**Background**

Operators of ground-mounted solar farms in dry regions lose output to dust and have no water for washing. They want a row-changing solar panel cleaning robot: one set that dry-cleans a block of parallel rows in turn, with nobody moving it.

**Goals**
- Sweep at least 95 % of the glass in one pass, without water.
- Clean a 600 m row and come back within 100 minutes. Run 2.5 hours on one charge at a mean of 200 W, and recharge itself on site.
- Change to the next row, 7 m away, in under a minute.
- Work in wind up to 7 m/s. Stand parked through a 30 m/s storm.
- Stop before the end of a row or a missing module.
- Warn people before changing rows, and let them stop it from both its front and its rear.

**Constraints**
- Tables are two portrait modules high, each 2094 × 1038 × 35 mm, with 12 mm between them and 20 mm between columns. Slope length is 4.2 m, tilt 35°, and the lower edge is 600 mm above ground. The frames' rims are 11 mm wide, with the glass 2 mm lower.
- No weight may rest on the glass.
- The site fits a flush rail at each row's near end and a return frame at the far end. Row heights differ by up to 10 mm.
- The lane beside the row ends is 2.2 m wide.
- Outdoor use, -20 to 70 °C, IP65.
- Whatever is lifted onto the tables weighs at most 90 kg.
- 300 sets a year, at a middle price. Row lengths and row counts differ by site.
- The maker is a sheet-metal and welding shop with some machining. Its lathe takes only short bars. Nothing may be welded on site.

# The design

## What the site asks

The 4.2 m slope, the 600 m row and the 7 m step settle most of the layout. A 30 m/s storm gives a pressure of 0.5 × 1.2 × 30² = 540 Pa. On about 3.5 m² of effective area that is 1.9 kN along the row ends. On the cleaning part alone, about 1.3 m², it is 700 N. I also allow 850 N of lift there, an estimate.

I size for a 77 kg cleaner and a 185 kg carrier. At 35° the cleaner presses 619 N onto the frames and 433 N down the slope.

## Getting across 4.2 m of glass and 7 m of ground

| Choice | Option that loses | Why | Option taken |
|---|---|---|---|
| Coverage | 1 m wide robot in lanes | five lanes × 600 m at 0.235 m/s take 3.5 h | beam over the full slope: 1,200 m in 85 min |
| Row change | carrier on tyres over open ground | must stop within the beam's 13 mm guide play on rough ground | shuttle on a bolted track |
| Row heights | lifts under the dock | actuators for a 10 mm error that never changes | slotted rail chairs, 13 mm of setting |
| Beam drive | a motor at each end | one slipping end skews a 4.2 m beam | one motor, shafts to both ends |
| Brush | one 4.2 m roller | its 40 × 1.5 tube sags about 16 mm; bristles reach 5 mm | two 2,080 mm rollers, sag about 1 mm |

The shuttle carries a docking frame at the table's tilt and height. The cleaner rolls off it onto the row. Each machine has its own battery, solar panels and radio.

## Keeping the beam off the glass

Two 60 × 30 extrusions, seven ribs and three 10 mm plates make the beam. Carried only at its ends, with its weight spread evenly, it would sag about 20 mm, four times the bristles' reach. So each long shaft has three 90 mm wheels: one at each edge and one beside the joint between modules. That cuts the sag to under 1 mm.

The tyres bear on the frame rims and overhang the glass, which lies 2 mm lower. At the outer edges only about 6.5 mm of tread bears on the rim. That is narrow, and once it has worn by 2 mm the tread meets the glass: it must be cut back to the rim's width.

Two 120 mm wheels hang over the upper edge and carry the slope's 433 N. Guide wheels stand 13 mm clear of the lower edge, and hooks reach under both edges.

## Driving both ends together

Travel needs about 122 N: 32 N of rolling at 0.03, up to 52 N of brush drag and 38 N of wind at 7 m/s. On dew, with friction at 0.2, the running wheels alone pass 0.2 × 619 = 124 N, which leaves next to nothing over. Driving the hanging wheels too raises this to 210 N.

A 150 W worm gearmotor turns a cross shaft. Bevel pairs of 18:24 and 24:18 drive the uprights and then the long shafts. The uprights turn at 0.75 of the shafts' speed, and 0.75 × 120 = 90 mm, so all rims match. The drive is rated at 310 N.

If the lower end snags, that force acts 4.2 m away on wheels 502 mm apart: 310 × 4,200 / 502 = 2.6 kN on one guide wheel. A 10 mm bar and two posts take it straight into the beam members.

## Sweeping every strip once

The brush turns at 300 rpm, so the beam advances 235 / 5 = 47 mm a turn. With 5 mm of reach the 130 mm brush touches a strip 2√(65² − 60²) = 50 mm wide, so each pass leaves no gap at full reach. With 1 mm worn off, the strip is 45 mm; how soon the brush must come down has to be worked out. Slots let motor and bearings down 8 mm as bristles wear. The 120 W gearmotor gives 3.4 N m, or 52 N at the tips; whether caked dust needs more is to be tested.

## Stopping the dock in line with a row

The shuttle needs about 180 N: 77 N of rolling and 103 N of wind at 7 m/s. Its 200 W gearmotor gives 27 N m, doubled by a 29:58 spur pair. That is 54 / 0.06 = 900 N at the 120 mm wheels, and I rate it at 800 N after losses. The tyres slip first. With half of the weight on the driven axle and friction at 0.3 they pass 385 N.

Two sensors over notched station plates are both on only within 3 mm of a station. A 20 mm pin then drops into a hole with 5 mm of play each way.

A spring-applied caliper clamps one rail with 4.5 kN. Two pads at 0.3 hold 2.7 kN against the storm's 1.9 kN. Flanged rollers reach 19 mm under the rails against lift. On the dock, an arm drops between two lugs and slides its toe under a gate, which holds the beam sideways and down.

Low speed, the sounder and the stop buttons alone would let 262 kg push on against someone who stands in the way. So a 1,640 mm contact edge runs across each end of the chassis, wide enough to cover wheels and guide rollers. On a chassis that ended at its front posts, the front edge would lie 0.6 m behind the docked cleaner's nose; the chassis therefore reaches out under the nose, and the edge leads it by 73 mm. Either edge opens the stop loop and so sets the rail brake. Of the edge's 30 mm of give, braking at 2.7 kN takes 2 mm; at 188 mm/s the rest leaves 0.15 s for contactor and brake to drop. After a stop the board moves nothing until the isolator has been turned off and on.

The rails are 60 × 30 × 3. A 1,000 N wheel midway between sleepers 1,750 mm apart gives 437 N m, or 64 MPa.

## Pieces for 300 sets

| Pieces | Material | Process | What it asks of the shape |
|---|---|---|---|
| Rails, sleepers, chassis, posts, dock | S235 hollow section | sawn, drilled, galvanised | 12 mm vents in closed tubes |
| Chairs, arms, lugs | S235 plate | laser, galvanised | flat outlines |
| Beam members | 6063-T6 | own extrusion, sawn | screw ports in the section; 2.5 km a year pays for the die |
| Ribs, brackets, lock links | 5052-H32 | laser, folded, anodised | one thickness each |
| Covers, boxes | 5052-H32, 1.5 mm | laser, folded, powder-coated | only box ends are welded |
| End and middle plates | 6061-T6, 10 mm | laser, drilled, tapped | only the upper plate is milled, for bearing seats |
| Gear cases | 6061-T6 | milled | open face closed by the end plate |
| Wheels with tyres | 6061-T6, TPU | turned hubs, moulded tyres | two rim sizes, so two moulds |
| Shuttle axles | C45 | ground bar | one diameter, no shoulders: too long for the lathe |
| Stubs, uprights | stainless 303 | turned, ground | short lengths |

Motors, brake, bearings, batteries, sensors, contact edges, drivers and solar panels are bought. The bevel gears are cut to order, since the ratio isn't stocked.

## Leads in the beam

Cables leave the control box through its floor and run under the covers, through grommets in the ribs and clear of the brush. The shuttle's leads are tied along its posts and members. No cable joins the two machines.

## Putting it together and changing a brush

The track comes as loose galvanised sections. Sleepers are anchored, rails bolted on and levelled, and station plates slid to their rows. The shuttle is built up from its chassis. The cleaner is assembled with its gear cases shimmed on the bench, slung onto the dock and then given its hooks and covers.

A brush roller comes off on the dock. With two clamps removed it drops from its shafts and slides out between the dock's cross members.

## Does it meet the brief?

The model that follows doesn't yet have the narrower treads that I call for above, nor the cleaner's row clamps, the longer contact edges and the moved front stop button that I call for below. All of them hold up its release.

| Target | Verdict |
|---|---|
| 95 % of the glass | met at full reach: bristles cover about 2,049 of each module's 2,072 mm, 99 % |
| 600 m and back in 100 min | met: 85 min |
| 2.5 h at 200 W | met on paper: a 20 Ah pack's 512 Wh would last 2.56 h only when new and run flat, so the cleaner has 30 Ah, 768 Wh. At 80 % of that, when it is due for replacement, 614 Wh / 200 W = 3.1 h; over 2.5 h this leaves 45 W to hold the row clamps open. The mean draw is to be tested; at both motors' rated 14 A the aged pack lasts only 1.7 h. Its loss at -20 °C has to be worked out |
| Recharge on site | met on paper: 160 W of panels, 4.8 h of full sun for the cleaner's 768 Wh, with heat and charging losses still to be added |
| Row change under a minute | not shown: 37 s of travel, about 56 s with both locks and the warning; slowing into the station is to be tested, and the wind lock must close during the warning to save 4 s |
| Work at 7 m/s | met on paper: 180 N needed, 385 N of grip; for the cleaner 122 N and, on dew, 210 N |
| Parked in 30 m/s | sliding met on paper on the dock: 2.7 against 1.9 kN; pad friction to be tested. Tipping isn't shown: 1.9 kN × 1.7 m = 3.2 kN m exceeds the weight's 3.1, so rollers, chairs and anchors have to be sized for it and for lift. Not met by a cleaner caught out on the row: at most 526 N against 700 N |
| Row end, missing module | to be tested: sensors lead the wheels by 84 mm, 0.36 s |
| Warning and stops | met for the 5 s sounder and the rear stop button. Not met at the front: that button is 1.2 m behind the contact edge, out of reach, and must move to the dock's lower end |
| No weight on glass | met on paper with new tyres: 2 mm clear; tyre squeeze to be tested |
| Rows 10 mm apart in height | met: 13 mm of setting |
| 2.2 m lane | met: 1.97 m from the last module to the sleepers' ends |
| Row lengths and counts, no site welding | met: the cleaner needs no other parts for rows up to 600 m, and the bolted track grows by two rails and three sleepers for each further 5.25 m, so it can end up to 3.5 m past the last row's station |
| -20 to 70 °C, IP65 | to be tested; gearmotors and lock actuators must be ordered sealed to IP65. The battery cells stop at 70 °C, which in air that hot leaves nothing for the closed boxes' own heat and the sun's: this must be worked out, and cooling or cells for more heat found |
| 90 kg lifted | about 77 kg without the clamps; to be weighed with them |
| Middle price | not costed; parts and shop hours must be priced before release |

All of these weak spots stay open:
- A cleaner caught out on the row isn't locked, and misses the storm target there. At 0.5 friction its wheels hold at most 526 N, and less under lift, against the storm's 700 N, so it has to be home first, which can take 43 minutes. Spring-applied clamps at both ends of the beam must grip the module frames and hold the 700 N without the wheels' help. How their jaws reach the frames past hooks and guide wheels has to be worked out, and what grip the frames bear has to be tested. The clamps add to the 77 kg and draw current for as long as they are open, for which the battery leaves them 45 W.
- The shuttle's contact edges are untried. That it stops within their give has to be tested, and so has whether the front one, at shin height, meets someone who bends or kneels before the cleaner's nose does. On the side away from the array they end 0.36 m short of the solar panels' arms, which pass 1.6 m above the ground and can strike the head of someone beside the track. On that side both edges must reach out as far as the arms.
- My mass budget for both machines and the first stretch of track was 323 kg. The parts come to about 387 kg, and that is the mass I state. Rails and sleepers alone make up about 110 kg. Both machines must be weighed, since the sums above rest on 77 and 185 kg.

design.py (build123d, millimetres) builds the pieces and their assembly, and ends with product, the parts list, where each made piece names the folder of its shop programs. Its other words: bodies: what moves as one, the first standing still; joins: how the copies of a body hold; joints: a tree, each at 0 in the pose drawn; loops: pins that close a linkage; couples: gears, screws, belts and cables; cables: drawn only; order: each copy with the way it comes from, and how far; show: about six seconds of the product at work; stands: false if it is held, hung or bolted down; mounted: what a wall, door or bench holds; yearly: how many are made in a year; spec: the ratings, loads, sizes and flows of such a product; drives: what moves each axis; tools: tool points with their payload; tolerances: datums, sizes and fits that matter, by piece. Part 1 of 6:

FILE: design.py
"""Row-changing dry cleaner for solar arrays: a brush beam, and the shuttle that carries it from row to row.

x runs along the row, y along the track, z up. On the slope, y runs up from the lower module edge and z stands square to the glass.
"""

import math
from collections import defaultdict
from contextlib import contextmanager

from build123d import *


X, Y, Z = Vector(1, 0, 0), Vector(0, 1, 0), Vector(0, 0, 1)
SIDES = (-1, 1)

# Stock: hollow sections as (width, height, wall), sheet thicknesses and their inside bend radii
TUBE = 40
SQUARE, SLIM, BRACE, WIDE, RAIL, SLEEPER = (TUBE, TUBE, 2), (TUBE, TUBE, 1.5), (TUBE, 20, 1.5), (80, TUBE, 2), (30, 60, 3), (30, 60, 2)
SKIN, DECK, SHEET, STRONG, STEEL_PLATE, PLATE = 1.5, 2, 3, 5, 8, 10
BEND_R = {SKIN: 2, DECK: 2, SHEET: 4, STRONG: 7.5}
CLEAR = {3: 3.4, 4: 4.5, 5: 5.5, 6: 6.6, 8: 9, 10: 11, 12: 13.5}
PITCH = {3: 0.5, 4: 0.7, 5: 0.8, 6: 1, 8: 1.25, 10: 1.5, 12: 1.75}
CLINCH = {4: (5.4, 7.9, 2), 5: (6.4, 8.7, 2), 6: (8.7, 11, 4)}  # hole, body, height
STANDOFF = {3: (4.2, 10), 5: (7.1, 10)}  # hole, length
RIVET_NUT = {5: (7, 12, 8, 0.5), 6: (9, 14, 13, 1), 8: (11, 17, 15, 1.5)}  # hole, length, flange, its thickness
ACCESS = {6: 12, 8: 15, 10: 18}  # holes that pass a screw's head
VENT = 12  # lets zinc in and out of closed tubes
LEAD_IN, SEAM = 0.5, 0.25  # SEAM: the gap where two flanges meet

# Array
TILT = 35
MODULE_L, MODULE_W, MODULE_T, MODULE_GAP, COLUMN_GAP = 2094, 1038, 35, 12, 20
SPAN = 2 * MODULE_L + MODULE_GAP
END_RAIL_X = (-93, -33)
END_RAIL_BOLT_Y, END_RAIL_HOLE_Y = (735, 865, 3700, 3830), (65, 2075, 2125)
MODULE_X = [END_RAIL_X[0] - 2 - MODULE_W / 2 - k * (MODULE_W + COLUMN_GAP) for k in range(2)]
MODULE_Y = (MODULE_L / 2, SPAN - MODULE_L / 2)
RUN = 3400  # the cleaner's run over two columns and the return frame; a site's row is up to 600 m

# Docking frame
DOCK_Z, DOCK_W = 600, 1340
SIDE_X = (TUBE / 2, DOCK_W - TUBE / 2)
MID_X = DOCK_W / 2
CROSS_L = DOCK_W - 2 * TUBE
MID_Y = SPAN / 2
CROSS_Y = (TUBE / 2, 555, 3540, SPAN - TUBE / 2)
CROSS_VENT, MID_HOLES = 37, (228, 267)
FRONT_HEAD_Y, REAR_HEAD_Y, DIAGONAL_HEAD_Y = 540, 4060, 2096
POST_BOLTS, DIAGONAL_BOLTS, PLATE_END = 140, 100, 15
HEAD_BOLT_Y = [y + s * pitch / 2 for y, pitch in ((FRONT_HEAD_Y, POST_BOLTS), (DIAGONAL_HEAD_Y, DIAGONAL_BOLTS), (REAR_HEAD_Y, POST_BOLTS)) for s in SIDES]
STAND_Y, STAND_H, ARM_X, ARM_L = (1430, 2770), 220, 1090, 760
STRIP_W, STRIP_L, STRIP_T, STRIP_X, STRIP_BOLTS = 349, 1376, 25, (1305, 1655), 250
STOP_X, STOP_Z, STOP_HALF, STOP_PITCH, STOP_PLAY, SENSOR_SETBACK = 1110, 123, 25, 90, 5, 12

# Track
GAUGE, ROW_PITCH = 1440, 7000
LIMIT_RUN, OVERRUN = 40, 75  # so far past an end station a limit sensor meets the rail stop, and the wheels meet the buffers
RAIL_X = (MID_X - GAUGE / 2, MID_X + GAUGE / 2)
SLEEPER_L, SLEEPER_T, SLEEPER_PITCH, STATION_Y = 2400, SLEEPER[0], ROW_PITCH / 4, 2700
SLEEPER_Y = [STATION_Y + k * SLEEPER_PITCH for k in range(-1, 5)]
RAIL_LIFT, RAIL_SET, RAIL_GAP = 20, (-3, 10), 6  # the rails' height over the sleepers, how far it can be set, and the gap in which a section grows
RAIL_Z = SLEEPER_T + RAIL_LIFT + RAIL[1]
RAIL_SLIDE = 8  # each way in a rail's slots: 2 for its growth from 20 to 70 C, the rest for the sleeper's place
RAIL_BUSH_NECK, RAIL_BUSH_FLANGE, RAIL_SLOT, RAIL_WINDOW = (16, RAIL[2] + 0.6), (22, 2.5), 16.4, 24
CHAIR_W, CHAIR_FOOT, CHAIR_H, CHAIR_BOLTS, CHAIR_BOLT_Z = 86, 48, 72, 60, RAIL_Z - RAIL[1] / 2
RAIL_STOP_H = 80
STATION_X, STATION_L, STATION_W, STATION_H, STATION_LEG = 530, 560, 120, 80, 55
STATION_FIT = 0.5  # between each leg of a plate and its chair, so that it slides after galvanising; the bolts then draw the legs up
STATION_SET, STATION_PLAY, STATION_NOTCH = 20, 5, 80  # a plate is set to its row by so much each way; the parking pin has STATION_PLAY each way
STATION_GAP, STATION_EDGE, STATION_TRIM = 8, 1, 4  # a sensor's face over the plate, its axis inside its notch's edge, and its travel each way in its slot

# Shuttle chassis
WHEEL_D, AXLE_D, AXLE_Y = 120, 25, (650, 3040)
AXLE_Z = RAIL_Z + WHEEL_D / 2
PILLOW_H, PILLOW_BOLTS, PILLOW_FOOT = 36.5, 105, 15  # UCP205
GEAR_UNIT_BOLTS, GEAR_UNIT_FLANGE, GEAR_UNIT_H = 75, 8, 24.5  # KFL005, which carries the drive axle on the motor plate, beside the gear
CHASSIS_Z = AXLE_Z + PILLOW_H
CHASSIS_TOP = CHASSIS_Z + TUBE
CHASSIS_Y = (-300, 3440)
CHASSIS_CROSS_Y = (560, 2920, 3360)
DECK_Y, DECK_IN, DECK_W, DECK_LIP = 2320, 75, 200, 25
REAR_FOOT_BOLT_Y = (3190, 3410)
DIAGONAL_ANGLE = 45
BRACE_Z, BRACE_END = (750, 2820), 20
ROLLER_Y, ROLLER_BOLTS, ROLLER_D, ROLLER_FLANGE, ROLLER_Z, ROLLER_PLAY = (820, 2550), 40, 50, 92, 38, 2
ROLLER_REACH = RAIL_X[1] + RAIL[0] / 2 + ROLLER_PLAY + ROLLER_D / 2 - SIDE_X[1]
SHOULDER_D, SHOULDER_L, SHOULDER_HEAD = 16, 30, (24, 11)  # ISO 7379
BUSH_D, BUSH_L = 18, 25  # ISO 3547
ROLLER_POST_Z = ROLLER_Z + SHOULDER_HEAD[1] + SHOULDER_L
ROLLER_POST_L = CHASSIS_Z - STEEL_PLATE - ROLLER_POST_Z
SPUR_MODULE, PINION_TEETH, GEAR_TEETH, SPUR_BACKLASH = 3, 29, 58, 0.3
PINION_W, GEAR_W, SPUR_L, SPUR_HUB, SPUR_X = 20, 16, 34, 44, 1252
GEAR_HOLES, GEAR_HOLE_D, GEAR_HOLE_R = 6, 24, 52
MOTOR_Z = AXLE_Z + SPUR_MODULE * (PINION_TEETH + GEAR_TEETH) / 2
MOTOR_FLANGE, MOTOR_BOLTS, MOTOR_PILOT, MOTOR_SEAL, MOTOR_SHAFT = 90, 73.5, 60, 0.5, 20  # 90 mm gearhead
MESH_SET = 1.5  # the motor slides this far each way, to set the gears' backlash
GUARD_W, GUARD_HALF, GUARD_H, GUARD_BOLTS = 46, 60, 110, 156
PAN_W, PAN_HALF, PAN_BOLTS = 48, 97, [(s * 82, 56) for s in SIDES]
STATION_SENSORS = ((690, STATION_Y - 14), (430, STATION_Y + 14))
PARK_X, PARK_BOLTS, PARK_PIN, PARK_STROKE = 300, 70, 20, 30

# Shuttle's safeguards, all on its right side, away from the array
BRAKE_Y, BRAKE_ARM_BOLTS, BRAKE_BOLTS, BRAKE_PAD = 2800, 160, 60, 3  # close to the rear wheel, so that the rail brake keeps the rail's level
BRAKE_REACH, BRAKE_TOP = RAIL_X[1] - SIDE_X[1], CHASSIS_Z - STEEL_PLATE - CHAIR_BOLT_Z
LIMIT_Z, LIMIT_GAP, LIMIT_LAP = 160, 6, 22
FITTING_BOLTS, FITTING_FOOT = 84, 3  # stop boxes, beacon and the anemometer's bracket
FITTING_Z = {"stop": 1400, "beacon": 1750, "wind": 2400}  # on the rear post
FRONT_STOP_Y, FRONT_STOP_Z = 900, -95  # under the docking frame, 1040 over the ground
WIND_AT = (-30, 190, 70)  # the anemometer on its bracket

# Contact edges across both ends of the chassis; the front one leads the docked cleaner's nose
BUMPER_L, BUMPER_D, BUMPER_Y = 1640, 60, (CHASSIS_Y[0] - TUBE, 3530)  # BUMPER_Y: the outer faces of the members that carry them
BUMPER_ARM_X, BUMPER_BOLT_X, BUMPER_PLUG = (340, 1000), (-700, -250, 250, 700), (0, -TUBE / 2 - 6, 8)
BUMPER_ARM_L = BUMPER_Y[1] - TUBE - CHASSIS_CROSS_Y[2] - TUBE / 2

# Shuttle box
CASE_X, CASE_Y, CASE_H = (556, 1236), (2900, 3380), 290
CASE_L, CASE_W = CASE_X[1] - CASE_X[0], CASE_Y[1] - CASE_Y[0]
CASE_CENTRE = Vector(sum(CASE_X) / 2, sum(CASE_Y) / 2, CHASSIS_TOP)
CASE_BOLTS = [(sx * 300, y - CASE_CENTRE.Y) for sx in SIDES for y in CHASSIS_CROSS_Y[1:]]
CASE_LID_DEPTH, CASE_LID_PLAY = 38, 2
CATCH_X, CATCH_Z = 270, (218, 240)
ANTENNAS = [(s * 102, 80) for s in SIDES]
CASE_GEAR, CASE_BATTERY = (-100, 75), (-136, -150)
CASE_GLANDS = {"front": [(10, 28)], "left": [(20, 60), (70, 60)], "right": [(50, 180), (100, 180)],
               "rear": [*((x + 60 * k, z) for x, z in ((130, 110), (160, 60)) for k in range(3)), (-226, 60)]}  # (along the wall, height)
CASE_BUTTONS, CASE_VENT = [(-100, 200)], (0, 120)

# Cleaner: beam and skin
PARKED_X = 807
BEAM_HALF, BEAM_TOP, SKIRT_Z = 258, 155, 93
MEMBER_W, MEMBER_H, MEMBER_WALL, PORT_INSET, PORT_BOSS = 30, 60, 1.5, 7, 12
FRAME_HALF, FRAME_TOP = BEAM_HALF - 2, BEAM_TOP - SKIN
MEMBER_X, MEMBER_Z = FRAME_HALF - MEMBER_W / 2, FRAME_TOP - MEMBER_H / 2
PORT_Z = [MEMBER_Z + s * (MEMBER_H / 2 - PORT_INSET) for s in SIDES]
PLATE_GAP = 7
PLATE_FACE = PLATE_GAP + PLATE
SCREW_Z = 110
SHORT_COVER, SHORT_COVER_Y, SHORT_INSET = 437, (1260.5, 3798.5), 25
LONG_COVER, LONG_COVER_Y, LONG_INSET = 1049, (2004.5, 3054.5), 60
PANEL_W, PANEL_L, PANEL_T = 506, 1036, 2.5
JUNCTION, PANEL_WINDOW, WINDOW_BAR = (-110, -235), (215, 305), 30
HOOD_TOP, HOOD_START, HOOD_RAMP, FLARE_Y, FLARE_HALF = 225, 371, 275, -60, 310
NOSE_Y, NOSE_END, NOSE_Z, NOSE_BOTTOM, NOSE_NOTCH = -195, -290, 155, -55, -148
LOWER_SCREW_Y, NOSE_TOP_SCREW, NOSE_LOW_SCREWS = (27, 267), (-180, 207), ((-162, -40), (-205, -40))
HEAD_TOP, HEAD_START, HEAD_RAMP, HEAD_END, HEAD_BOTTOM, ARCH_Y = 222, -181, -75, 360, -45, (140, 185)  # from the upper module edge
HEAD_SCREW_Y, STAY_SCREWS = -88, ((151, SCREW_Z), (284, -28))
COVER_SCREW_Y = sorted([*LOWER_SCREW_Y, SPAN + HEAD_SCREW_Y, *(y + s * (SHORT_COVER / 2 - SHORT_INSET) for y in SHORT_COVER_Y for s in SIDES),
                        *(y + s * (LONG_COVER / 2 - LONG_INSET) for y in LONG_COVER_Y for s in SIDES)])

# Cleaner: ribs, wheels, shafts and gears
MID_PLATE_Y = MID_Y + 5
RIB_Y = (470, 940, 1655, MID_PLATE_Y + PLATE, 2680, 3250, 3700)
RIB_HALF, RIB_BOTTOM, RIB_EAR, RIB_FLANGE = FRAME_HALF - MEMBER_W - RIVET_NUT[6][3], 96, 36, 32
EAR_SCREW_Y, EAR_SCREW_Z = 22, (112.5, 134.5)
WAY_X, WAY_Z, WAY_D, WAY_BOLTS = 130, 121, 24, 76  # cable ways, with a bolt hole on each side
RIB_BOLT_X = [s * WAY_X + t * WAY_BOLTS / 2 for s in SIDES for t in SIDES]
BOX_SCREW_X, BOX_SCREW_Y = 185, 20
SHAFT_D, SHAFT_PLAY, SEAT_D, COLLAR_D = 15, 0.02, 15.01, 19
BEARING_D, BEARING_W, BEARING_LIP, BEARING_SEAT = 32, 9, 28, 31.98  # 6002-2RS, in an N7 seat
UNIT_BOLTS, UNIT_FLANGE, UNIT_H = 53, 6.5, 18.5  # KFL002
RUNNER_D, RUNNER_X, TYRE_W, TYRE_T = 90, 210, 36, 6
RUNNER_Z = RUNNER_D / 2
HUBS = {"running": (RUNNER_D, SHAFT_D, 34, 20, 8), "hanging": (WHEEL_D, SHAFT_D, 26, 3, 16), "track": (WHEEL_D, AXLE_D, 45, 20, 10)}  # tread, bore, boss, its length, web
KEYS = {SHAFT_D: (5, 5, 3, 2.3), MOTOR_SHAFT: (6, 6, 3.5, 2.8), AXLE_D: (8, 7, 4, 3.3)}  # DIN 6885: width, height, depth in the shaft, depth in the hub
SHORT_KEY, LONG_KEY, AXLE_KEY = 14, 32, 25
END_BOSS_Y, MID_BOSS_Y = 58, 2046
LINE_D, LINE_WALL, LINE_L, LINE_SOCKET = 18, 2, MID_BOSS_Y - END_BOSS_Y, 40
LINE_PIN, LINE_PIN_D = 22, 6  # ISO 8752, tight in tube and stub
STUB_STEPS = (68, 106, 115, 135)  # collar from and to, end of the bearing seat, length
STUB_KEYS = (54, 125)
MID_STUB_L = SPAN - 2 * MID_BOSS_Y + 2 * LINE_SOCKET
BEVEL_MODULE, BEVEL_FACE, BEVEL_BACKLASH = 2.5, 11, 0.3
BEVELS = {"pinion": (18, 24, 23, 42, 32), "wheel": (24, 18, 18, 32, 26)}  # teeth, its mate's, front and back face from the apex, hub
(PINION_FRONT, PINION_BACK), (WHEEL_FRONT, WHEEL_BACK) = (BEVELS[kind][2:4] for kind in ("pinion", "wheel"))
PINION_SCREW = 37
SHIM_D, SHIM_T = 21, 1  # a pack of DIN 988 rings behind each pinion and at each end of an upright, picked to set the meshes
SPACER_D, SPACER_L, END_WASHER = 24, WHEEL_FRONT + WHEEL_BACK, (6.6, 22, 2)
UPRIGHT_Y, CROSS_Z = WHEEL_D / 2, RUNNER_Z + 2 * SPACER_L + WHEEL_BACK - WHEEL_FRONT
APEX_OFF = UPRIGHT_Y - PLATE_FACE
SEAT_Z, LIP_T, CAP_H, CAP_ROOM = (RUNNER_Z - WHEEL_BACK - SHIM_T, CROSS_Z + WHEEL_BACK + SHIM_T), 4, 7, 12  # SEAT_Z: where an upright's bearings lie on their lips
GEARS_X, GEARS_Y, GEARS_Z = (-44, 46), (-APEX_OFF, 38), (SEAT_Z[0] - BEARING_W, SEAT_Z[1] + BEARING_W + CAP_ROOM)  # the left gear case, about its upright
POCKET_HALF, POCKET_R, POCKET_FLOOR, POCKET_Z = 34, 11, 33, (SEAT_Z[0] + LIP_T, SEAT_Z[1] - LIP_T)
GEARS_BOLTS, GEARS_DOWELS = ([(x, z) for x in places for z in (10, 202)] for places in ((-28, 28), (0,)))
DOWEL_D, DOWEL_L, DOWEL_DEPTH, DOWEL_SLIP = 5, 16, 10, 5.03  # tight in the plate, sliding in the case
NIPPLES, STAY_BOLTS, STAY_THREAD, STAY_Z = ((0, 30), (22, CROSS_Z)), ((40, 78), (40, 110)), 12, (62, 84, 123)  # STAY_Z: the stay's lower edge, its waist and its top
CARRIER_D, CARRIER_FLANGE, CARRIER_T, CARRIER_BOLTS = 52, 76, 9, 45
HANGER_Z = GEARS_Z[0] - SHIM_T
UPRIGHT_ENDS = (HANGER_Z - sum(HUBS["hanging"][3:]), SEAT_Z[1] + BEARING_W)  # where its washers lie
UPRIGHT_KEYS = (HANGER_Z - 10, *(apex + s * (WHEEL_FRONT + WHEEL_BACK) / 2 for apex, s in ((RUNNER_Z, -1), (CROSS_Z, -1), (CROSS_Z, 1))))
CROSS_HALF = RUNNER_X - PINION_FRONT
CROSS_KEYS = ((10 - CROSS_HALF, SHORT_KEY), (0, LONG_KEY), (CROSS_HALF - 10, SHORT_KEY))
WORM_HALF, WORM_BOLTS, TORQUE_BOLT, TORQUE_BOLTS = 28, 46, 24, 40
HOOK_X, HOOK_BOLT_Z, HOOK_Z, HOOK_TOE, HOOK_WINDOW = 70, 28, -51, 22, 44
HOOK_EAR, LIFT_HOLES, LIFT_D = 14, [(s * 195, 100) for s in SIDES], 20
TRAY_BOLT_X, TRAY_END = (115, 155), -220
GUIDE_D, GUIDE_X, GUIDE_PLAY, GUIDE_SET = 130, 292, 13, 3  # the play takes the shuttle's stopping error (4), the beam's shrinking in frost (2) and a table's own error
GUIDE_Y = -GUIDE_D / 2 - GUIDE_PLAY
GUIDE_BAR_Y, GUIDE_POST, GUIDE_POST_BOLT_Y = (-62, -98), (20, 50), (-32, -56)  # bar and posts take a skewed beam's 2.6 kN straight to the beam members
EDGE_X, EDGE_Y, EDGE_Z, EDGE_BOLTS, EDGE_BOLT_Z, EDGE_GAP = -115, TUBE / 2, 35, 30, 62, 8
DROP_X, DROP_Y, DROP_Z, DROP_BODY, DROP_FACE = 280, 6, -50, (68, 40, 40), 14  # the drop sensors' faces lie under the frames' middle, and lead the wheels by 84
DROP_BOLTS, DROP_SET, BAR_TOP, BAR_LIP = [(-22, s * 14) for s in SIDES], 3, -40, 14

# Brush
BRUSH_D, BRUSH_Z, BRUSH_L, BRUSH_Y = 130, 58, 2080, (2, 2118)  # the bristles reach 5 mm past the glass
BRUSH_WEAR, WEAR_SLOT = (0, -8), 7.5  # slots let motor and bearings down as the bristles wear
CORE_D, CORE_WALL, PLUG_COLLAR, PLUG_L, PLUG_BOLT, BAND_D = 40, 1.5, 22, 60, 48, 43
BRUSH_TURNS, BRISTLE_ROOT, BRISTLE_TIP = 20, 16, 32
BRUSH_STUB_L, BRUSH_STUB_IN, BRUSH_KEY = 76, 20, 10
PLUG_FLAT, PLUG_SEAT, CLAMP_L, CLAMP_W, CLAMP_BOLTS = 7.4, PLUG_COLLAR + 1, 37, 16, 25  # a shaft stands 0.1 proud of its plug's flat, so that the clamp grips it
BRUSH_MOTOR_BOLTS, BRUSH_PILOT = 66, 50  # 80 mm gearhead

# Wind lock, at the middle of the beam, where the wind's push and lift act
LOCK_PIVOT_Y, LOCK_PIVOT_Z, LOCK_LINK, LOCK_LEVER, LOCK_STROKE = (1910, 2010), 126, 100, 60, 40
LOCK_ANCHOR, MOUNT_W, ARM_W, LINK_W, PIN_D, PIN_HOLE = (1730, 122), 44, 40, 33, 8, 8.3
ARM_Z, TOE_L, TOE_TOP = 4, 64, 18
KEEPER_Y, KEEPER_H, KEEPER_PLAY = 1985, 26, 6
GATE_Y, GATE_HALF, GATE_WINDOW, GATE_PLAY, GATE_BAR = 1870, 37, 28, 5, 8
KEEPER_TUBE_L = MID_Y - TUBE / 2 - GATE_Y + 15
LOCK_REACH = math.dist(LOCK_ANCHOR, (LOCK_PIVOT_Y[0], LOCK_PIVOT_Z - LOCK_LEVER))

# Control box
BOX_Y, BOX_TOP, BOX_HALF, RIM = (373, 1040), 322, 246.5, 14
GASKET, GASKET_GAP = 8, 5.4  # foam, squeezed by a third
BOX_L, BOX_H = BOX_Y[1] - BOX_Y[0], BOX_TOP - SKIN - GASKET_GAP - FRAME_TOP
BOX_CENTRE = Vector(0, sum(BOX_Y) / 2, FRAME_TOP)
BOX_BOLTS = [(s * BOX_SCREW_X, y + BOX_SCREW_Y - BOX_CENTRE.Y) for s in SIDES for y in RIB_Y[:2]]
LID_HALF, LID_SKIRT_Z, LID_LIP, LID_RIB = BEAM_HALF + SKIN, 91, 14, 25
LATCH_Z, LATCHES = 275, ((-1, 0), (1, -230), (1, 230))  # side and place along it
LATCH_THROW, LATCH_PAST, LATCH_PIN, LATCH_BOLTS = 7, 5, 6, ((17, 4), (28, 4))  # a crank pin, which locks so many degrees past centre
BOX_BUTTONS = [(s * 190, 100) for s in SIDES]
BOX_GEAR, BOX_BATTERY, BOX_ANTENNA, BOX_VENT = (0, 90), (0, -160), (200, 50), (0, 290)
BOX_GLANDS = [*((x, -285) for x in (-150, -110, 110, 150)), *((x, 298) for x in (-150, -110, WAY_X, -70, -190))]

# Electrics of both machines
GLAND_HOLE, BUTTON_HOLE, STUD_HOLE = 16.3, 22.3, 12.3
BATTERY_L, BATTERY_H, BATTERY_W, STRAP_W, STRAP_BOLTS = 260, 110, {30: 210, 15: 130}, 30, 296
PAD, PAD_GAP = 3, 2
LINER_T, CASE_LINER, BOX_LINER, BOX_LINER_Y = 15, (640, 440), (455, 260), (-145, 158)  # foam under the lids keeps the sun's heat from the batteries
GEAR_L, GEAR_WIDE, GEAR_BOLTS = 400, 270, [(sx * 188, sy * 123) for sx in SIDES for sy in SIDES]
BOARD_L, BOARD_W, BOARD_T, BOARD_R, BOARD_AT = 120, 90, 1.6, 3, (-120, -70)
BOARD_HOLES = [(sx * (BOARD_L / 2 - 5), sy * (BOARD_W / 2 - 5)) for sx in SIDES for sy in SIDES]
BOARD_PLUGS = {"supply": (-40, -38), "stop": (-18, -38), "lock": (4, -38), "bus": (32, -38), "beacon": (51, -20),
               **{f"sensor {k}": (20 * (k - 3), 38) for k in range(1, 6)}}
DEVICES = {  # length over the feet, width, height, terminals
    "driver": (143, 76, 33, {"plus": (45, 20), "minus": (45, -20), "bus": (0, 20), "motor": (-45, 0), "brake": (20, -20), "limit 1": (0, -20), "limit 2": (-20, -20)}),
    "charger": (140, 80, 38, {"plus": (40, 20), "minus": (40, -20), "panel": (-40, 0)}),
    "radio": (100, 44, 25, {"bus": (-22, 0), "antenna 1": (22, -11), "antenna 2": (22, 11)}),
    "contactor": (76, 44, 52, {"in": (-14, 10), "out": (14, 10), "coil 1": (-14, -12), "coil 2": (14, -12)}),
    **dict.fromkeys(("fuse", "control fuse"), (90, 26, 25, {"in": (20, 0), "out": (-20, 0)})),
}
DEVICE_AT = {"driver": [(40, -55, 90), (130, -55, 90)], "charger": [(-110, 75, 0)], "radio": [(120, 100, 0)], "contactor": [(15, 55, 0)],
             "fuse": [(120, 50, 0)], "control fuse": [(15, 105, 0)]}
DEVICE_FOOT, TERMINAL, PLUG_PITCH, SOCKET_H = 3, (10, 8), 3.5, 7


def spot(origin, z=Z, x=None):
    """A place whose z axis points along z."""
    return Location(Plane(origin, x_dir=x, z_dir=z))


WORLD = Location()
SLOPE = Location((0, 0, DOCK_Z), (TILT, 0, 0))
CLEANER = SLOPE * Pos(PARKED_X, 0, 0)
HEAD = CLEANER * Pos(0, SPAN, 0)
LOCK = CLEANER * Pos(WAY_X, 0)


def point(frame, at):
    return (frame * Pos(Vector(at))).position


def heading(frame, way):
    return point(frame, way) - frame.position


# Lengths that follow from the slope
FRONT_HEAD, REAR_HEAD, DIAGONAL_HEAD = (point(SLOPE, (0, y, -TUBE - STEEL_PLATE)) for y in (FRONT_HEAD_Y, REAR_HEAD_Y, DIAGONAL_HEAD_Y))
FRONT_FOOT_Z, REAR_FOOT_Z = CHASSIS_TOP + STEEL_PLATE, CHASSIS_TOP + DECK + STEEL_PLATE
FRONT_FOOT_BOLT_Y = [FRONT_HEAD.Y + s * POST_BOLTS / 2 for s in SIDES]
FRONT_POST_L, REAR_POST_L = FRONT_HEAD.Z - FRONT_FOOT_Z, REAR_HEAD.Z - REAR_FOOT_Z
DIAGONAL_L = (DIAGONAL_HEAD.Z - REAR_FOOT_Z) / math.sin(math.radians(DIAGONAL_ANGLE))
DIAGONAL_FOOT_Y = DIAGONAL_HEAD.Y + DIAGONAL_L * math.cos(math.radians(DIAGONAL_ANGLE))
DIAGONAL_MITRES = (DIAGONAL_ANGLE - 90, DIAGONAL_ANGLE + TILT - 90)
BRACE_RUN = Vector(SIDE_X[1] - SIDE_X[0], 0, BRACE_Z[1] - BRACE_Z[0])
BRACE_L = BRACE_RUN.length + 2 * BRACE_END
BUFFER_L = STOP_X - PARKED_X - BEAM_HALF - STOP_PLAY
RAIL_STOP_OFF = WHEEL_D / 2 + OVERRUN + BUFFER_L + RIVET_NUT[8][3]  # from an axle, at its end station, to the stop's face
RAIL_STOP_Y = [y + s * (RAIL_STOP_OFF + RAIL[1] / 2) for s, y in zip(SIDES, (AXLE_Y[0], AXLE_Y[1] + ROW_PITCH))]
LIMIT_Y = [y + s * (RAIL_STOP_OFF - LIMIT_RUN) for s, y in zip(SIDES, AXLE_Y)]
JOINT_Y = (SLEEPER_Y[1], SLEEPER_Y[-2])
FIXED_Y = (SLEEPER_Y[0], SLEEPER_Y[2], SLEEPER_Y[-1])  # each section's one fixed point
RAIL_L = JOINT_Y[1] - JOINT_Y[0] - RAIL_GAP
END_RAIL_L = RAIL_STOP_Y[1] + RAIL[1] / 2 - JOINT_Y[1] - RAIL_GAP / 2
CHASSIS_L = CHASSIS_Y[1] - CHASSIS_Y[0]
TRACK_BOSS_X = GAUGE / 2 - TYRE_W / 2 - HUBS["track"][3]
AXLE_L = 2 * (TRACK_BOSS_X + HUBS["track"][3] + HUBS["track"][4])
AXLE_KEY_X = [-TRACK_BOSS_X - 15, TRACK_BOSS_X + 15, SPUR_X + SPUR_L / 2 - MID_X]


# Features


def outline(plane, points, radius=0):
    with BuildSketch(plane) as sketch:
        Polygon(*points, align=None)
        if radius:
            fillet(sketch.vertices(), radius)
    return sketch.sketch


def mirrored(half):
    """An outline that is symmetric about its second axis, from its right half."""
    return [*half, *((-a, b) for a, b in reversed(half))]


def rectangle(plane, a0, a1, b0, b1, radius=0):
    return outline(plane, [(a0, b0), (a1, b0), (a1, b1), (a0, b1)], radius)


def folded(plane, points, t):
    """The section of folded sheet: one face runs through the points, and the metal lies to their left."""
    line = [Vector(p) for p in points]
    ways = [(b - a).normalized() for a, b in zip(line, line[1:])]
    with BuildSketch(plane) as sketch:
        with BuildLine():
            for shift in (0, t):
                last = line[0] + Z.cross(ways[0]) * shift
                for corner, a, b in zip(line[1:], ways, ways[1:]):
                    left = a.cross(b).Z > 0
                    back = (BEND_R[t] + t * left) * math.tan(math.radians(a.get_angle(b)) / 2)
                    start, end = corner - a * back + Z.cross(a) * shift, corner + b * back + Z.cross(b) * shift
                    Line(last, start)
                    TangentArc(start, end, tangent=a)
                    last = end
                Line(last, line[-1] + Z.cross(ways[-1]) * shift)
            for end, way in ((line[0], ways[0]), (line[-1], ways[-1])):
                Line(end, end + Z.cross(way) * t)
        make_face()
    return sketch.sketch


def flat_to(edge, t):
    """Where the flat ends before a square bend whose outside lies at edge."""
    return edge - BEND_R[t] - t


def toward(a, b, distance):
    return Vector(a) + (Vector(b) - Vector(a)).normalized() * distance


def pull(sketch, axis, start, end, mode=Mode.ADD):
    extrude(Pos(axis * start) * sketch, end - start, dir=axis, mode=mode)


def block(x0, x1, y0, y1, z0, z1, mode=Mode.ADD):
    with Locations((min(x0, x1), min(y0, y1), min(z0, z1))):
        Box(abs(x1 - x0), abs(y1 - y0), abs(z1 - z0), align=Align.MIN, mode=mode)


def pins(d, length, points, axis=Z, mode=Mode.ADD):
    with Locations(*(spot(p, axis) for p in points)):
        Cylinder(d / 2, length, align=(Align.CENTER, Align.CENTER, Align.MIN), mode=mode)


def holes(d, depth, points, axis=Z):
    pins(d, depth, points, axis, Mode.SUBTRACT)


def slots(d, depth, points, run, axis=Z, centred=False):
    """Each reaches from its point along run, or as far each way."""
    run = Vector(run)
    for at in points:
        with BuildSketch(Plane(Vector(at) + run * (0 if centred else 0.5), x_dir=run, z_dir=axis)) as slot:
            SlotCenterToCenter(run.length * (2 if centred else 1), d)
        pull(slot.sketch, axis, 0, depth, Mode.SUBTRACT)


def blind_thread(d, depth, at, axis):
    """A tapped hole whose drill goes three pitches further."""
    holes(d, depth, [at], axis)
    holes(round(d - PITCH[d], 1), depth + 3 * PITCH[d], [at], axis)


def turned(profile, mode=Mode.ADD):
    """Revolves (radius, z) points about Z."""
    revolve(outline(Plane.XZ, profile), Axis.Z, mode=mode)


def stepped(steps, lead=LEAD_IN):
    """(radius, z) points of a shaft from (diameter, from, to) steps, with a lead-in at each end."""
    points = [(d / 2, z) for d, a, b in steps for z in (a, b)]
    (r0, z0), (r1, z1) = points[0], points[-1]
    return [(r0 - lead, z0), (r0, z0 + lead), *points[1:-1], (r1, z1 - lead), (r1 - lead, z1)]


def bored(d, start, end):
    """(radius, z) points of a through bore with a lead-in at each mouth."""
    return [(d / 2 + LEAD_IN, start), (d / 2, start + LEAD_IN), (d / 2, end - LEAD_IN), (d / 2 + LEAD_IN, end)]


def shaft(profile):
    turned([(0, profile[0][1]), *profile, (0, profile[-1][1])])


def ring(outside, inside):
    turned([*outside, *reversed(inside)])


def keyseat(d, z, length):
    """The seat of a DIN 6885 A key, on the +x side of a shaft along Z."""
    width, _, depth, _ = KEYS[d]
    with BuildSketch(Plane.YZ) as slot:
        with Locations((0, z)):
            SlotOverall(length + 0.2, width, rotation=90)
    pull(slot.sketch, X, d / 2 - depth, d, Mode.SUBTRACT)


def keyway(d, start, end):
    """The DIN 6885 keyway on the +x side of a bore along Z."""
    width, _, _, depth = KEYS[d]
    block(0, d / 2 + depth, -width / 2, width / 2, start, end, Mode.SUBTRACT)


def hexagon(flats, start, end, mode=Mode.ADD):
    with BuildSketch() as sketch:
        RegularPolygon(flats / 2, 6, major_radius=False)
    pull(sketch.sketch, Z, start, end, mode)


def sawn_tube(section, length, mitres=(0, 0)):
    """A length of hollow section along X from the origin, mitred in the XY plane."""
    w, h, wall = section
    with BuildSketch(Plane.YZ) as sketch:
        RectangleRounded(w, h, 2 * wall)
        RectangleRounded(w - 2 * wall, h - 2 * wall, wall, mode=Mode.SUBTRACT)
    pull(sketch.sketch, X, -w, length + w)
    a, b = (w * math.tan(math.radians(m)) for m in mitres)
    pull(outline(Plane.XY, [(-a, -w), (length - b, -w), (length + b, w), (a, w)]), Z, -h, h, Mode.INTERSECT)


def through(section, d, places):
    """Holes through both walls of a tube, along Z, at distances along it or at (x, y)."""
    holes(d, section[1], [(*(p if isinstance(p, tuple) else (p, 0)), -section[1] / 2) for p in places])


def seats(section, size, places, wall):
    """Screws bear on a tube's floor (-1) or roof (1), so that they can't crush it; they come in through the other wall."""
    through(section, CLEAR[size], places)
    holes(ACCESS[size], section[1] / 2, [(x, 0, 0) for x in places], Z * -wall)


def square(pitch, a=0, b=0):
    return [(a + sa * pitch / 2, b + sb * pitch / 2) for sa in SIDES for sb in SIDES]


def tooth_flank(module, teeth, backlash, steps):
    """(radius, half angle) of an involute tooth of 20 degrees, from its root to its tip."""
    pressure = math.radians(20)
    pitch = module * teeth / 2
    base, root, tip = pitch * math.cos(pressure), pitch - 1.25 * module, pitch + module
    half = (math.pi * module / 2 - backlash / 2) / (2 * pitch) + math.tan(pressure) - pressure
    angles = [(r, math.acos(min(base / r, 1))) for r in (root + (tip - root) * k / steps for k in range(steps + 1))]
    return [(r, half - math.tan(a) + a) for r, a in angles]


def toothed(plane, teeth, flank, phase=0):
    """The outline of a gear with a tooth on +x, turned by phase pitches."""
    def side(k, way):
        return [Vector(r, 0).rotate(Axis.Z, 360 * (k + phase) / teeth + way * math.degrees(a)) for r, a in flank]

    with BuildSketch(plane) as sketch:
        with BuildLine():
            for k in range(teeth):
                rising, falling = side(k, -1), side(k, 1)[::-1]
                Spline(*rising)
                RadiusArc(rising[-1], falling[0], -flank[-1][0])
                Spline(*falling)
                RadiusArc(falling[-1], side(k + 1, -1)[0], -flank[0][0])
        make_face()
    return sketch.sketch


def cell_field(columns, rows, size, gap, corner):
    """Solar cells in strings, joined by their ribbons."""
    w, length = size
    with BuildSketch() as cell:
        Rectangle(w, length)
        if corner:
            chamfer(cell.vertices(), corner)
    with BuildSketch() as string:
        with GridLocations(0, length + gap, 1, rows):
            add(cell.sketch)
        Rectangle(2, (rows - 1) * (length + gap))
    with BuildSketch() as sketch:
        with GridLocations(w + gap, 0, columns, 1):
            add(string.sketch)
        with Locations((0, (rows - 1) * (length + gap) / 2)):
            Rectangle((columns - 1) * (w + gap), 2)
    return sketch.sketch


# Track: loose galvanised sections, bolted together on site. Each further length is one more pair of rails and three sleepers.


def rail_bolts(length):
    """The places of a section's fixed screws, on its second sleeper, and of those on which it slides."""
    chairs = [[(x, 0, 0) for s in SIDES if 0 < (x := k * SLEEPER_PITCH - RAIL_GAP / 2 + s * CHAIR_BOLTS / 2) < length] for k in range(4)]
    return chairs.pop(1), sum(chairs, [])


def rail(length):
    """Begins at a joint, over a sleeper. Its screws hold the wall toward -y; they and the bushes come in through the other."""
    fixed, sliding = rail_bolts(length)
    sawn_tube(RAIL, length)
    holes(CLEAR[8], RAIL[0], fixed, -Y)
    holes(ACCESS[8], RAIL[0], fixed, Y)
    slots(RAIL_SLOT, RAIL[0], [(x, -RAIL[0] / 2, 0) for x, _, _ in sliding], X * RAIL_SLIDE, Y, centred=True)
    holes(RAIL_WINDOW, RAIL[0], sliding, Y)


def make_rail():
    with BuildPart() as section:
        rail(RAIL_L)
    return section.part


def make_end_rail():
    with BuildPart() as section:
        rail(END_RAIL_L)
    return section.part


def flanged(neck, flange):
    """The outside of a bush from its (diameter, length) neck and flange; z = 0 is the neck's end."""
    return stepped([(neck[0], 0, neck[1]), (flange[0], neck[1], neck[1] + flange[1])], 0.3)


RAIL_BUSH, RAIL_BUSH_BORE, RAIL_BUSH_L = flanged(RAIL_BUSH_NECK, RAIL_BUSH_FLANGE), 8.4, RAIL_BUSH_NECK[1] + RAIL_BUSH_FLANGE[1]


def make_rail_bush():
    """Its screw clamps it to the chair, where it keeps the rail's height. Its neck is longer than the rail's wall is thick, so the rail slides on it."""
    with BuildPart() as bush:
        shaft(RAIL_BUSH)
        Hole(RAIL_BUSH_BORE / 2)
    return bush.part


def make_sleeper():
    with BuildPart() as sleeper:
        sawn_tube(SLEEPER, SLEEPER_L)
        holes(CLEAR[12], SLEEPER_T, [(x, -SLEEPER_T / 2, 0) for x in (100, SLEEPER_L - 100)], Y)  # for the footings' anchors
    return sleeper.part


def make_rail_chair():
    """Stands on the sleeper, beside a rail or a station plate. Its slots level the rails, and so set the dock's height and tilt to each row."""
    bolt_y = CHAIR_BOLT_Z - SLEEPER_T
    with BuildPart() as chair:
        pull(outline(Plane.XY, mirrored([(CHAIR_FOOT / 2, 0), (CHAIR_W / 2, bolt_y - 15), (CHAIR_W / 2, CHAIR_H)]), 2), Z, -STEEL_PLATE / 2, STEEL_PLATE / 2)
        slots(CLEAR[8], STEEL_PLATE, [(s * CHAIR_BOLTS / 2, bolt_y + RAIL_SET[0], -STEEL_PLATE / 2) for s in SIDES], Y * (RAIL_SET[1] - RAIL_SET[0]))
    return chair.part


def make_rail_stop():
    """Carries a buffer toward +z; a limit sensor sees its side."""
    with BuildPart() as stop:
        sawn_tube(RAIL, RAIL_STOP_H)
        holes(VENT, RAIL[0], [(12, -RAIL[0] / 2, 0)], Y)
        holes(RIVET_NUT[8][0], RAIL[1], [(AXLE_Z - RAIL_Z, 0, 0)])
    return stop.part


def make_station_plate():
    """A table between two chairs, slid to its row; the parking pin drops into it. Each station sensor has an edge of its own, so that both see metal only on station."""
    half, foot = STATION_L / 2, STATION_H - STATION_LEG
    with BuildPart() as plate:
        pull(folded(Plane.XZ, [(half, foot), (half, STATION_H), (-half, STATION_H), (-half, foot)], STRONG), Y, -STATION_W / 2, STATION_W / 2)
        with BuildSketch() as cuts:
            with Locations((PARK_X - STATION_X, 0)):
                SlotOverall(PARK_PIN + 14, PARK_PIN + 2 * STATION_PLAY)
            for x, y in STATION_SENSORS:
                with Locations((x - STATION_X, y - STATION_Y + math.copysign(STATION_EDGE + STATION_W / 2, y - STATION_Y))):
                    RectangleRounded(STATION_NOTCH, STATION_W, 5)
        pull(cuts.sketch, Z, STATION_H - STRONG, STATION_H, Mode.SUBTRACT)
        slots(CLEAR[8], STATION_L, [(-half, 0, CHAIR_BOLT_Z - SLEEPER_T)], Y * (CHAIR_BOLTS / 2 + STATION_SET), X, centred=True)
    return plate.part


# Chassis

FOOT_BOLT_Y = [*FRONT_FOOT_BOLT_Y, *REAR_FOOT_BOLT_Y]
BRAKE_BOLT_Y = [BRAKE_Y + s * BRAKE_ARM_BOLTS / 2 for s in SIDES]
HANGER_BOLT_Y = {8: [y + s * ROLLER_BOLTS / 2 for y in ROLLER_Y for s in SIDES] + BRAKE_BOLT_Y, 10: [y + s * PILLOW_BOLTS / 2 for y in AXLE_Y for s in SIDES]}


def make_chassis_member():
    with BuildPart() as member:
        sawn_tube(SQUARE, CHASSIS_L)
        holes(VENT, SQUARE[2], [(20, 0, -TUBE / 2)])  # the front edge member closes this end
        seats(SQUARE, 8, [y - CHASSIS_Y[0] for y in FOOT_BOLT_Y], 1)
        for d, places in HANGER_BOLT_Y.items():
            seats(SQUARE, d, [y - CHASSIS_Y[0] for y in places], -1)
    return member.part


def make_chassis_cross_member():
    with BuildPart() as member:
        sawn_tube(SLIM, CROSS_L)
        holes(VENT, SLIM[2], [(x, 0, -TUBE / 2) for x in (20, CROSS_L - 20)])
        seats(SLIM, 6, {CASE_CENTRE.X + x - TUBE for x, _ in CASE_BOLTS}, 1)
    return member.part


PARK_PIN_HOLE, SENSOR_SLOT, SENSOR_SLOT_AT = PARK_PIN + 0.5, 30.5, [(x - TUBE, y - STATION_Y, -TUBE / 2) for x, y in STATION_SENSORS]


def make_sensor_member():
    """Each station sensor is slid in its slot until it switches 3 mm from where the parking pin stands in the middle of its hole."""
    with BuildPart() as member:
        sawn_tube(WIDE, CROSS_L)
        holes(VENT, WIDE[2], [(x, 0, -TUBE / 2) for x in (20, CROSS_L - 20)])
        slots(SENSOR_SLOT, TUBE, SENSOR_SLOT_AT, Y * STATION_TRIM, centred=True)
        through(WIDE, PARK_PIN_HOLE, [PARK_X - TUBE])  # backs the pin against wind
        seats(WIDE, 6, [PARK_X - TUBE + s * PARK_BOLTS / 2 for s in SIDES], 1)
    return member.part


def make_left_deck():
    """Covers the rear wheel. The origin lies on the chassis member, at the rear axle."""
    edge = DECK_IN - DECK_W
    with BuildPart() as deck:
        pull(folded(Plane.XZ, [(DECK_IN, DECK), (edge, DECK), (edge, DECK - DECK_LIP)], DECK), Y, DECK_Y - AXLE_Y[1], CHASSIS_Y[1] - AXLE_Y[1])
        for d, places in ((CLEAR[8], REAR_FOOT_BOLT_Y), *((ACCESS[size], places) for size, places in HANGER_BOLT_Y.items())):
            holes(d, DECK, [(0, y - AXLE_Y[1], 0) for y in places if y > DECK_Y])
    return deck.part


GUARD_X = SPUR_X - 6


def make_right_deck():
    left = make_left_deck()
    with BuildPart() as deck:
        add(mirror(left, Plane.YZ, mode=Mode.PRIVATE))
        block(-DECK_IN, GUARD_X + GUARD_W - 3 - SIDE_X[1], 3 - GUARD_HALF, GUARD_HALF - 3, 0, DECK, Mode.SUBTRACT)  # the axle gear rises through here
        holes(RIVET_NUT[5][0], DECK, [(GUARD_X + GUARD_W / 2 - SIDE_X[1], s * GUARD_BOLTS / 2, 0) for s in SIDES])
    return deck.part


def make_motor_plate():
    """Stands between the two rear cross members, beside the box. It carries the motor and the gear's bearing, so that the mesh's forces close in it.
    The origin lies on the motor's axis."""
    y0, y1 = CHASSIS_CROSS_Y[1] + TUBE / 2 - AXLE_Y[1], CHASSIS_CROSS_Y[2] - TUBE / 2 - AXLE_Y[1]
    axis, low, bar, lobe = AXLE_Z - MOTOR_Z, CHASSIS_Z + 3 - MOTOR_Z, CHASSIS_TOP - 3 - MOTOR_Z, GEAR_UNIT_BOLTS / 2 + 14
    with BuildPart() as plate:
        pull(outline(Plane.XY, [(y0, low), (-lobe - 10, low), (-lobe, axis - 14), (lobe, axis - 14), (lobe + 10, low), (y1, low), (y1, bar), (110, bar), (55, 55), (-55, 55), (y0, bar)], 2),
             Z, 0, STEEL_PLATE)
        slots(AXLE_D + 4, STEEL_PLATE, [(0, axis)], -Y * AXLE_D)  # the axle comes in from below
        holes(8, STEEL_PLATE, [(s * GEAR_UNIT_BOLTS / 2, axis) for s in SIDES])
        slots(MOTOR_PILOT + 0.5, STEEL_PLATE, [(0, 0)], Y * MESH_SET, centred=True)
        slots(CLEAR[6], STEEL_PLATE, square(MOTOR_BOLTS), Y * MESH_SET, centred=True)
        holes(CLEAR[6], STEEL_PLATE, [(y, z + AXLE_Z - MOTOR_Z) for y, z in PAN_BOLTS])
    return plate.part


def make_gear_guard():
    foot, wall = GUARD_BOLTS / 2 + 12, flat_to(GUARD_W, SKIN)
    with BuildPart() as guard:
        pull(folded(Plane.YZ, [(foot, SKIN), (GUARD_HALF, SKIN), (GUARD_HALF, GUARD_H), (-GUARD_HALF, GUARD_H), (-GUARD_HALF, SKIN), (-foot, SKIN)], SKIN), X, 0, wall)
        pull(folded(Plane.XZ, [(GUARD_W, 2), (GUARD_W, GUARD_H), (wall - 5, GUARD_H)], SKIN), Y, 5 - GUARD_HALF, GUARD_HALF - 5)
        holes(CLEAR[5], SKIN, [(GUARD_W / 2, s * GUARD_BOLTS / 2, 0) for s in SIDES])
    return guard.part


def make_gear_pan_half():
    """Two, welded rim to rim, guard the axle gear from below; their open corners drain. The origin lies on the axle."""
    top, flat, rim = CHASSIS_TOP - 3 - AXLE_Z, flat_to(PAN_HALF, SKIN), PAN_W / 2
    with BuildPart() as pan:
        pull(folded(Plane.XY, [(rim, PAN_HALF), (0, PAN_HALF), (0, -PAN_HALF), (rim, -PAN_HALF)], SKIN), Z, -flat, top)
        pull(folded(Plane.XZ, [(0, 5 - flat), (0, -PAN_HALF), (rim, -PAN_HALF)], SKIN), Y, -flat, flat)
        slots(AXLE_D + 6, SKIN, [(0, 0, 0)], Z * top, X)
        holes(CLINCH[6][0], SKIN, [(0, y, z) for y, z in PAN_BOLTS], X)
    return pan.part


def make_roller_arm():
    half = ROLLER_BOLTS / 2 + PLATE_END
    with BuildPart() as arm:
        pull(outline(Plane.XY, [(-20, -half), (25, -half), (ROLLER_REACH + 20, -18), (ROLLER_REACH + 20, 18), (25, half), (-20, half)], 5), Z, 0, STEEL_PLATE)
        holes(8, STEEL_PLATE, [(0, s * ROLLER_BOLTS / 2, 0) for s in SIDES])
        holes(CLEAR[12], STEEL_PLATE, [(ROLLER_REACH, 0, 0)])
    return arm.part


def make_brake_arm():
    """Hangs the rail brake under the right chassis member."""
    half = BRAKE_ARM_BOLTS / 2 + PLATE_END
    with BuildPart() as arm:
        pull(outline(Plane.XY, [(-20, -half), (20, -half), (BRAKE_REACH + 45, -45), (BRAKE_REACH + 45, 45), (20, half), (-20, half)], 5), Z, 0, STEEL_PLATE)
        holes(8, STEEL_PLATE, [(0, s * BRAKE_ARM_BOLTS / 2, 0) for s in SIDES])
        holes(CLEAR[8], STEEL_PLATE, square(BRAKE_BOLTS, BRAKE_REACH))
    return arm.part


def make_limit_lug():
    """Holds a limit sensor under the right chassis member, facing the rail stop's side."""
    with BuildPart() as lug:
        pull(rectangle(Plane.XY, -20, 20, -20, CHASSIS_Z + LIMIT_LAP - LIMIT_Z, 5), Z, 0, SHEET)
        holes(18.5, SHEET, [(0, 0)])
    return lug.part


def make_edge_member():
    """Carries a contact edge on its outer wall."""
    with BuildPart() as member:
        sawn_tube(SLIM, BUMPER_L)
        seats(SLIM, 6, [BUMPER_L / 2 + x for x in BUMPER_BOLT_X], 1)
    return member.part


def make_edge_arm():
    """Holds the rear edge member clear of the leads behind the box."""
    with BuildPart() as arm:
        sawn_tube(SLIM, BUMPER_ARM_L)
        holes(VENT, SLIM[2], [(x, 0, -TUBE / 2) for x in (20, BUMPER_ARM_L - 20)])
    return arm.part


ROLLER_POST, POST_THREAD = stepped([(30, 0, ROLLER_POST_L)]), 22


def make_roller_post():
    with BuildPart() as post:
        shaft(ROLLER_POST)
        blind_thread(12, POST_THREAD, (0, 0, 0), Z)
        blind_thread(12, POST_THREAD, (0, 0, ROLLER_POST_L), -Z)
    return post.part


IDLER_BORE, IDLER_W = SHOULDER_D + 0.2, SHOULDER_L - 0.5
ROLLER_H = SHOULDER_HEAD[1] + IDLER_W
ROLLER_OUTSIDE = stepped([(ROLLER_FLANGE, 0, 8), (ROLLER_D, 8, ROLLER_H)], 1)
ROLLER_INSIDE = [(13, 0), (13, SHOULDER_HEAD[1]), *bored(BUSH_D, SHOULDER_HEAD[1], ROLLER_H)]

def make_guide_roller():
    """Runs beside the rail, on a bush; its flange reaches under the rail's middle, and holds the shuttle down in a storm."""
    with BuildPart() as roller:
        ring(ROLLER_OUTSIDE, ROLLER_INSIDE)
    return roller.part


AXLE = stepped([(AXLE_D - SHAFT_PLAY, -AXLE_L / 2, AXLE_L / 2)], 0.3)


def axle(keys):
    with BuildPart() as bar:
        shaft(AXLE)
        for z in keys:
            keyseat(AXLE_D, z, AXLE_KEY)
    return bar.part


def make_idle_axle():
    return axle(AXLE_KEY_X[:2])


def make_drive_axle():
    return axle(AXLE_KEY_X)


SPUR_SCREW = SPUR_L - 6


def spur_blank(teeth, width, bore):
    return stepped([(SPUR_MODULE * (teeth + 2), 0, width), (SPUR_HUB, width, SPUR_L)]), bored(bore, 0, SPUR_L)


def spur_gear(teeth, width, bore):
    with BuildPart() as gear:
        ring(*spur_blank(teeth, width, bore))
        with BuildSketch() as gaps:
            Circle(SPUR_MODULE * teeth)
            add(toothed(Plane.XY, teeth, tooth_flank(SPUR_MODULE, teeth, SPUR_BACKLASH, 8)), mode=Mode.SUBTRACT)
        pull(gaps.sketch, Z, 0, width, Mode.SUBTRACT)
        keyway(bore, 0, SPUR_L)
        holes(6, SPUR_HUB, [(0, 0, SPUR_SCREW)], Y)
    return gear.part


def make_motor_pinion():
    return spur_gear(PINION_TEETH, PINION_W, MOTOR_SHAFT)


def make_axle_gear():
    blank = spur_gear(GEAR_TEETH, GEAR_W, AXLE_D)
    with BuildPart() as gear:
        add(blank)
        with PolarLocations(GEAR_HOLE_R, GEAR_HOLES):
            Hole(GEAR_HOLE_D / 2)
    return gear.part


# Wheels of both machines


def hub_profiles(kind):
    """A cup with a boss behind it; z = 0 is the boss's end."""
    tread, bore, boss, length, web = HUBS[kind]
    rim, end = tread - 2 * TYRE_T, length + TYRE_W
    return stepped([(boss, 0, length), (rim, length, end)]), [*bored(bore, 0, length + web), (rim / 2 - 4, length + web), (rim / 2 - 4, end)]


def wheel_hub(kind, set_screw=0):
    _, bore, boss, length, web = HUBS[kind]
    with BuildPart() as hub:
        ring(*hub_profiles(kind))
        keyway(bore, 0, length + web)
        if set_screw:
            holes(set_screw, boss, [(0, 0, length / 2)], Y)
    return hub.part


def make_running_hub():
    return wheel_hub("running", 5)


def make_hanging_hub():
    return wheel_hub("hanging")


def make_track_hub():
    return wheel_hub("track", 6)


def tyre(tread):
    """Polyurethane, moulded onto its primed hub; it leaves 1 mm of the rim bare on each side for the mould to close on."""
    with BuildPart() as band:
        ring(stepped([(tread, 1, TYRE_W - 1)], 1.5), [(tread / 2 - TYRE_T, 1), (tread / 2 - TYRE_T, TYRE_W - 1)])
    return band.part


def make_small_tyre():
    return tyre(RUNNER_D)


def make_large_tyre():
    return tyre(WHEEL_D)


# Posts and braces


def tapped_plate(bolts, vents):
    """Closes a post's end, with two M8 threads."""
    with BuildPart() as plate:
        pull(rectangle(Plane.XY, -TUBE / 2 - 3, TUBE / 2 + 3, -bolts / 2 - PLATE_END, bolts / 2 + PLATE_END, 3), Z, 0, STEEL_PLATE)
        holes(8, STEEL_PLATE, [(0, s * bolts / 2, 0) for s in SIDES])
        holes(VENT, STEEL_PLATE, [(0, y, 0) for y in vents])
    return plate.part


REAR_FOOT_Y = sum(REAR_FOOT_BOLT_Y) / 2


def make_post_plate():
    return tapped_plate(POST_BOLTS, [0])


def make_diagonal_plate():
    return tapped_plate(DIAGONAL_BOLTS, [0])


def make_rear_foot():
    return tapped_plate(REAR_FOOT_BOLT_Y[1] - REAR_FOOT_BOLT_Y[0], [DIAGONAL_FOOT_Y - REAR_FOOT_Y, REAR_HEAD.Y - REAR_FOOT_Y])


def make_front_post():
    with BuildPart() as post:
        sawn_tube(SQUARE, FRONT_POST_L, (0, TILT))
    return post.part


def make_rear_post():
    with BuildPart() as post:
        sawn_tube(SQUARE, REAR_POST_L, (0, TILT))
        holes(RIVET_NUT[8][0], TUBE, [(z - REAR_FOOT_Z, -TUBE / 2, 0) for z in BRACE_Z], Y)
        holes(RIVET_NUT[5][0], TUBE, [(z - REAR_FOOT_Z + s * FITTING_BOLTS / 2, 0, 0) for z in FITTING_Z.values() for s in SIDES], -Z)
    return post.part


def make_diagonal():
    with BuildPart() as diagonal:
        sawn_tube(SLIM, DIAGONAL_L, DIAGONAL_MITRES)
    return diagonal.part


def make_cross_brace():
    with BuildPart() as brace:
        sawn_tube(BRACE, BRACE_L)
        seats(BRACE, 8, [BRACE_END, BRACE_L - BRACE_END], -1)
    return brace.part


FITTING_HOLES = [(s * FITTING_BOLTS / 2, 0) for s in SIDES]


def make_anemometer_bracket():
    """Reaches back from the rear post's outer face, x = 0, into free wind."""
    (x, y, top), half = WIND_AT, FITTING_BOLTS / 2 + 10
    with BuildPart() as bracket:
        pull(outline(Plane.YZ, [(-18, -half), (18, -half), (y + 25, 15), (y + 25, half), (-18, half)]), X, 0, STRONG)
        pull(folded(Plane.XZ, [(STRONG, half - 5), (STRONG, top), (x - 25, top)], STRONG), Y, y - 25, y + 25)
        holes(CLEAR[5], STRONG, [(0, 0, z) for z, _ in FITTING_HOLES], X)
        holes(STUD_HOLE, STRONG, [WIND_AT], -Z)
    return bracket.part


# Docking frame


def make_dock_side_member():
    """The posts' screws drop through its top and bear on its floor, so nothing stands in the brush's way."""
    with BuildPart() as member:
        sawn_tube(SQUARE, SPAN - SHEET)
        seats(SQUARE, 8, HEAD_BOLT_Y, -1)
        holes(VENT, SQUARE[2], [(SPAN - TUBE / 2, 0, -TUBE / 2)])
    return member.part


def make_dock_cap():
    """Closes a side member's upper end, over which the hanging wheels run."""
    with BuildPart() as cap:
        pull(rectangle(Plane.XY, -TUBE / 2, TUBE / 2, -TUBE / 2, TUBE / 2, 2 * SQUARE[2]), Z, 0, SHEET)
    return cap.part


def make_dock_cross_member():
    with BuildPart() as member:
        sawn_tube(SLIM, CROSS_L)
        through(SLIM, VENT, [CROSS_VENT, CROSS_L - CROSS_VENT])
    return member.part


def make_dock_middle_member():
    plain = make_dock_cross_member()
    with BuildPart() as member:
        add(plain)
        through(SLIM, CLEAR[8], [x - TUBE for x in MID_HOLES])
    return member.part


def make_panel_post():
    with BuildPart() as post:
        sawn_tube(SLIM, STAND_H)
        holes(VENT, SLIM[2], [(x, 0, -TUBE / 2) for x in (15, STAND_H - 15)])
    return post.part


STRIP_BOLT_X = [x + s * STRIP_BOLTS / 2 for x in STRIP_X for s in SIDES]


def make_panel_arm():
    with BuildPart() as arm:
        sawn_tube(SLIM, ARM_L)
        seats(SLIM, 6, [x - ARM_X for x in STRIP_BOLT_X], 1)
    return arm.part


def make_keeper_tube():
    """Reaches down the slope from the middle member, and carries the wind lock's lugs and gate."""
    with BuildPart() as tube:
        sawn_tube(WIDE, KEEPER_TUBE_L)
        holes(VENT, WIDE[2], [(KEEPER_TUBE_L - 15, 0, -TUBE / 2)])
    return tube.part


def make_keeper_gate():
    """The lock arm's toe slides under its bar, which keeps a storm from lifting the beam."""
    bar = TOE_TOP + GATE_PLAY
    with BuildPart() as gate:
        half = [(GATE_WINDOW, bar), (GATE_WINDOW, 0), (GATE_HALF, 0), (GATE_HALF, bar + GATE_BAR)]
        pull(outline(Plane.XY, mirrored(half), 2), Z, -STEEL_PLATE / 2, STEEL_PLATE / 2)
    return gate.part
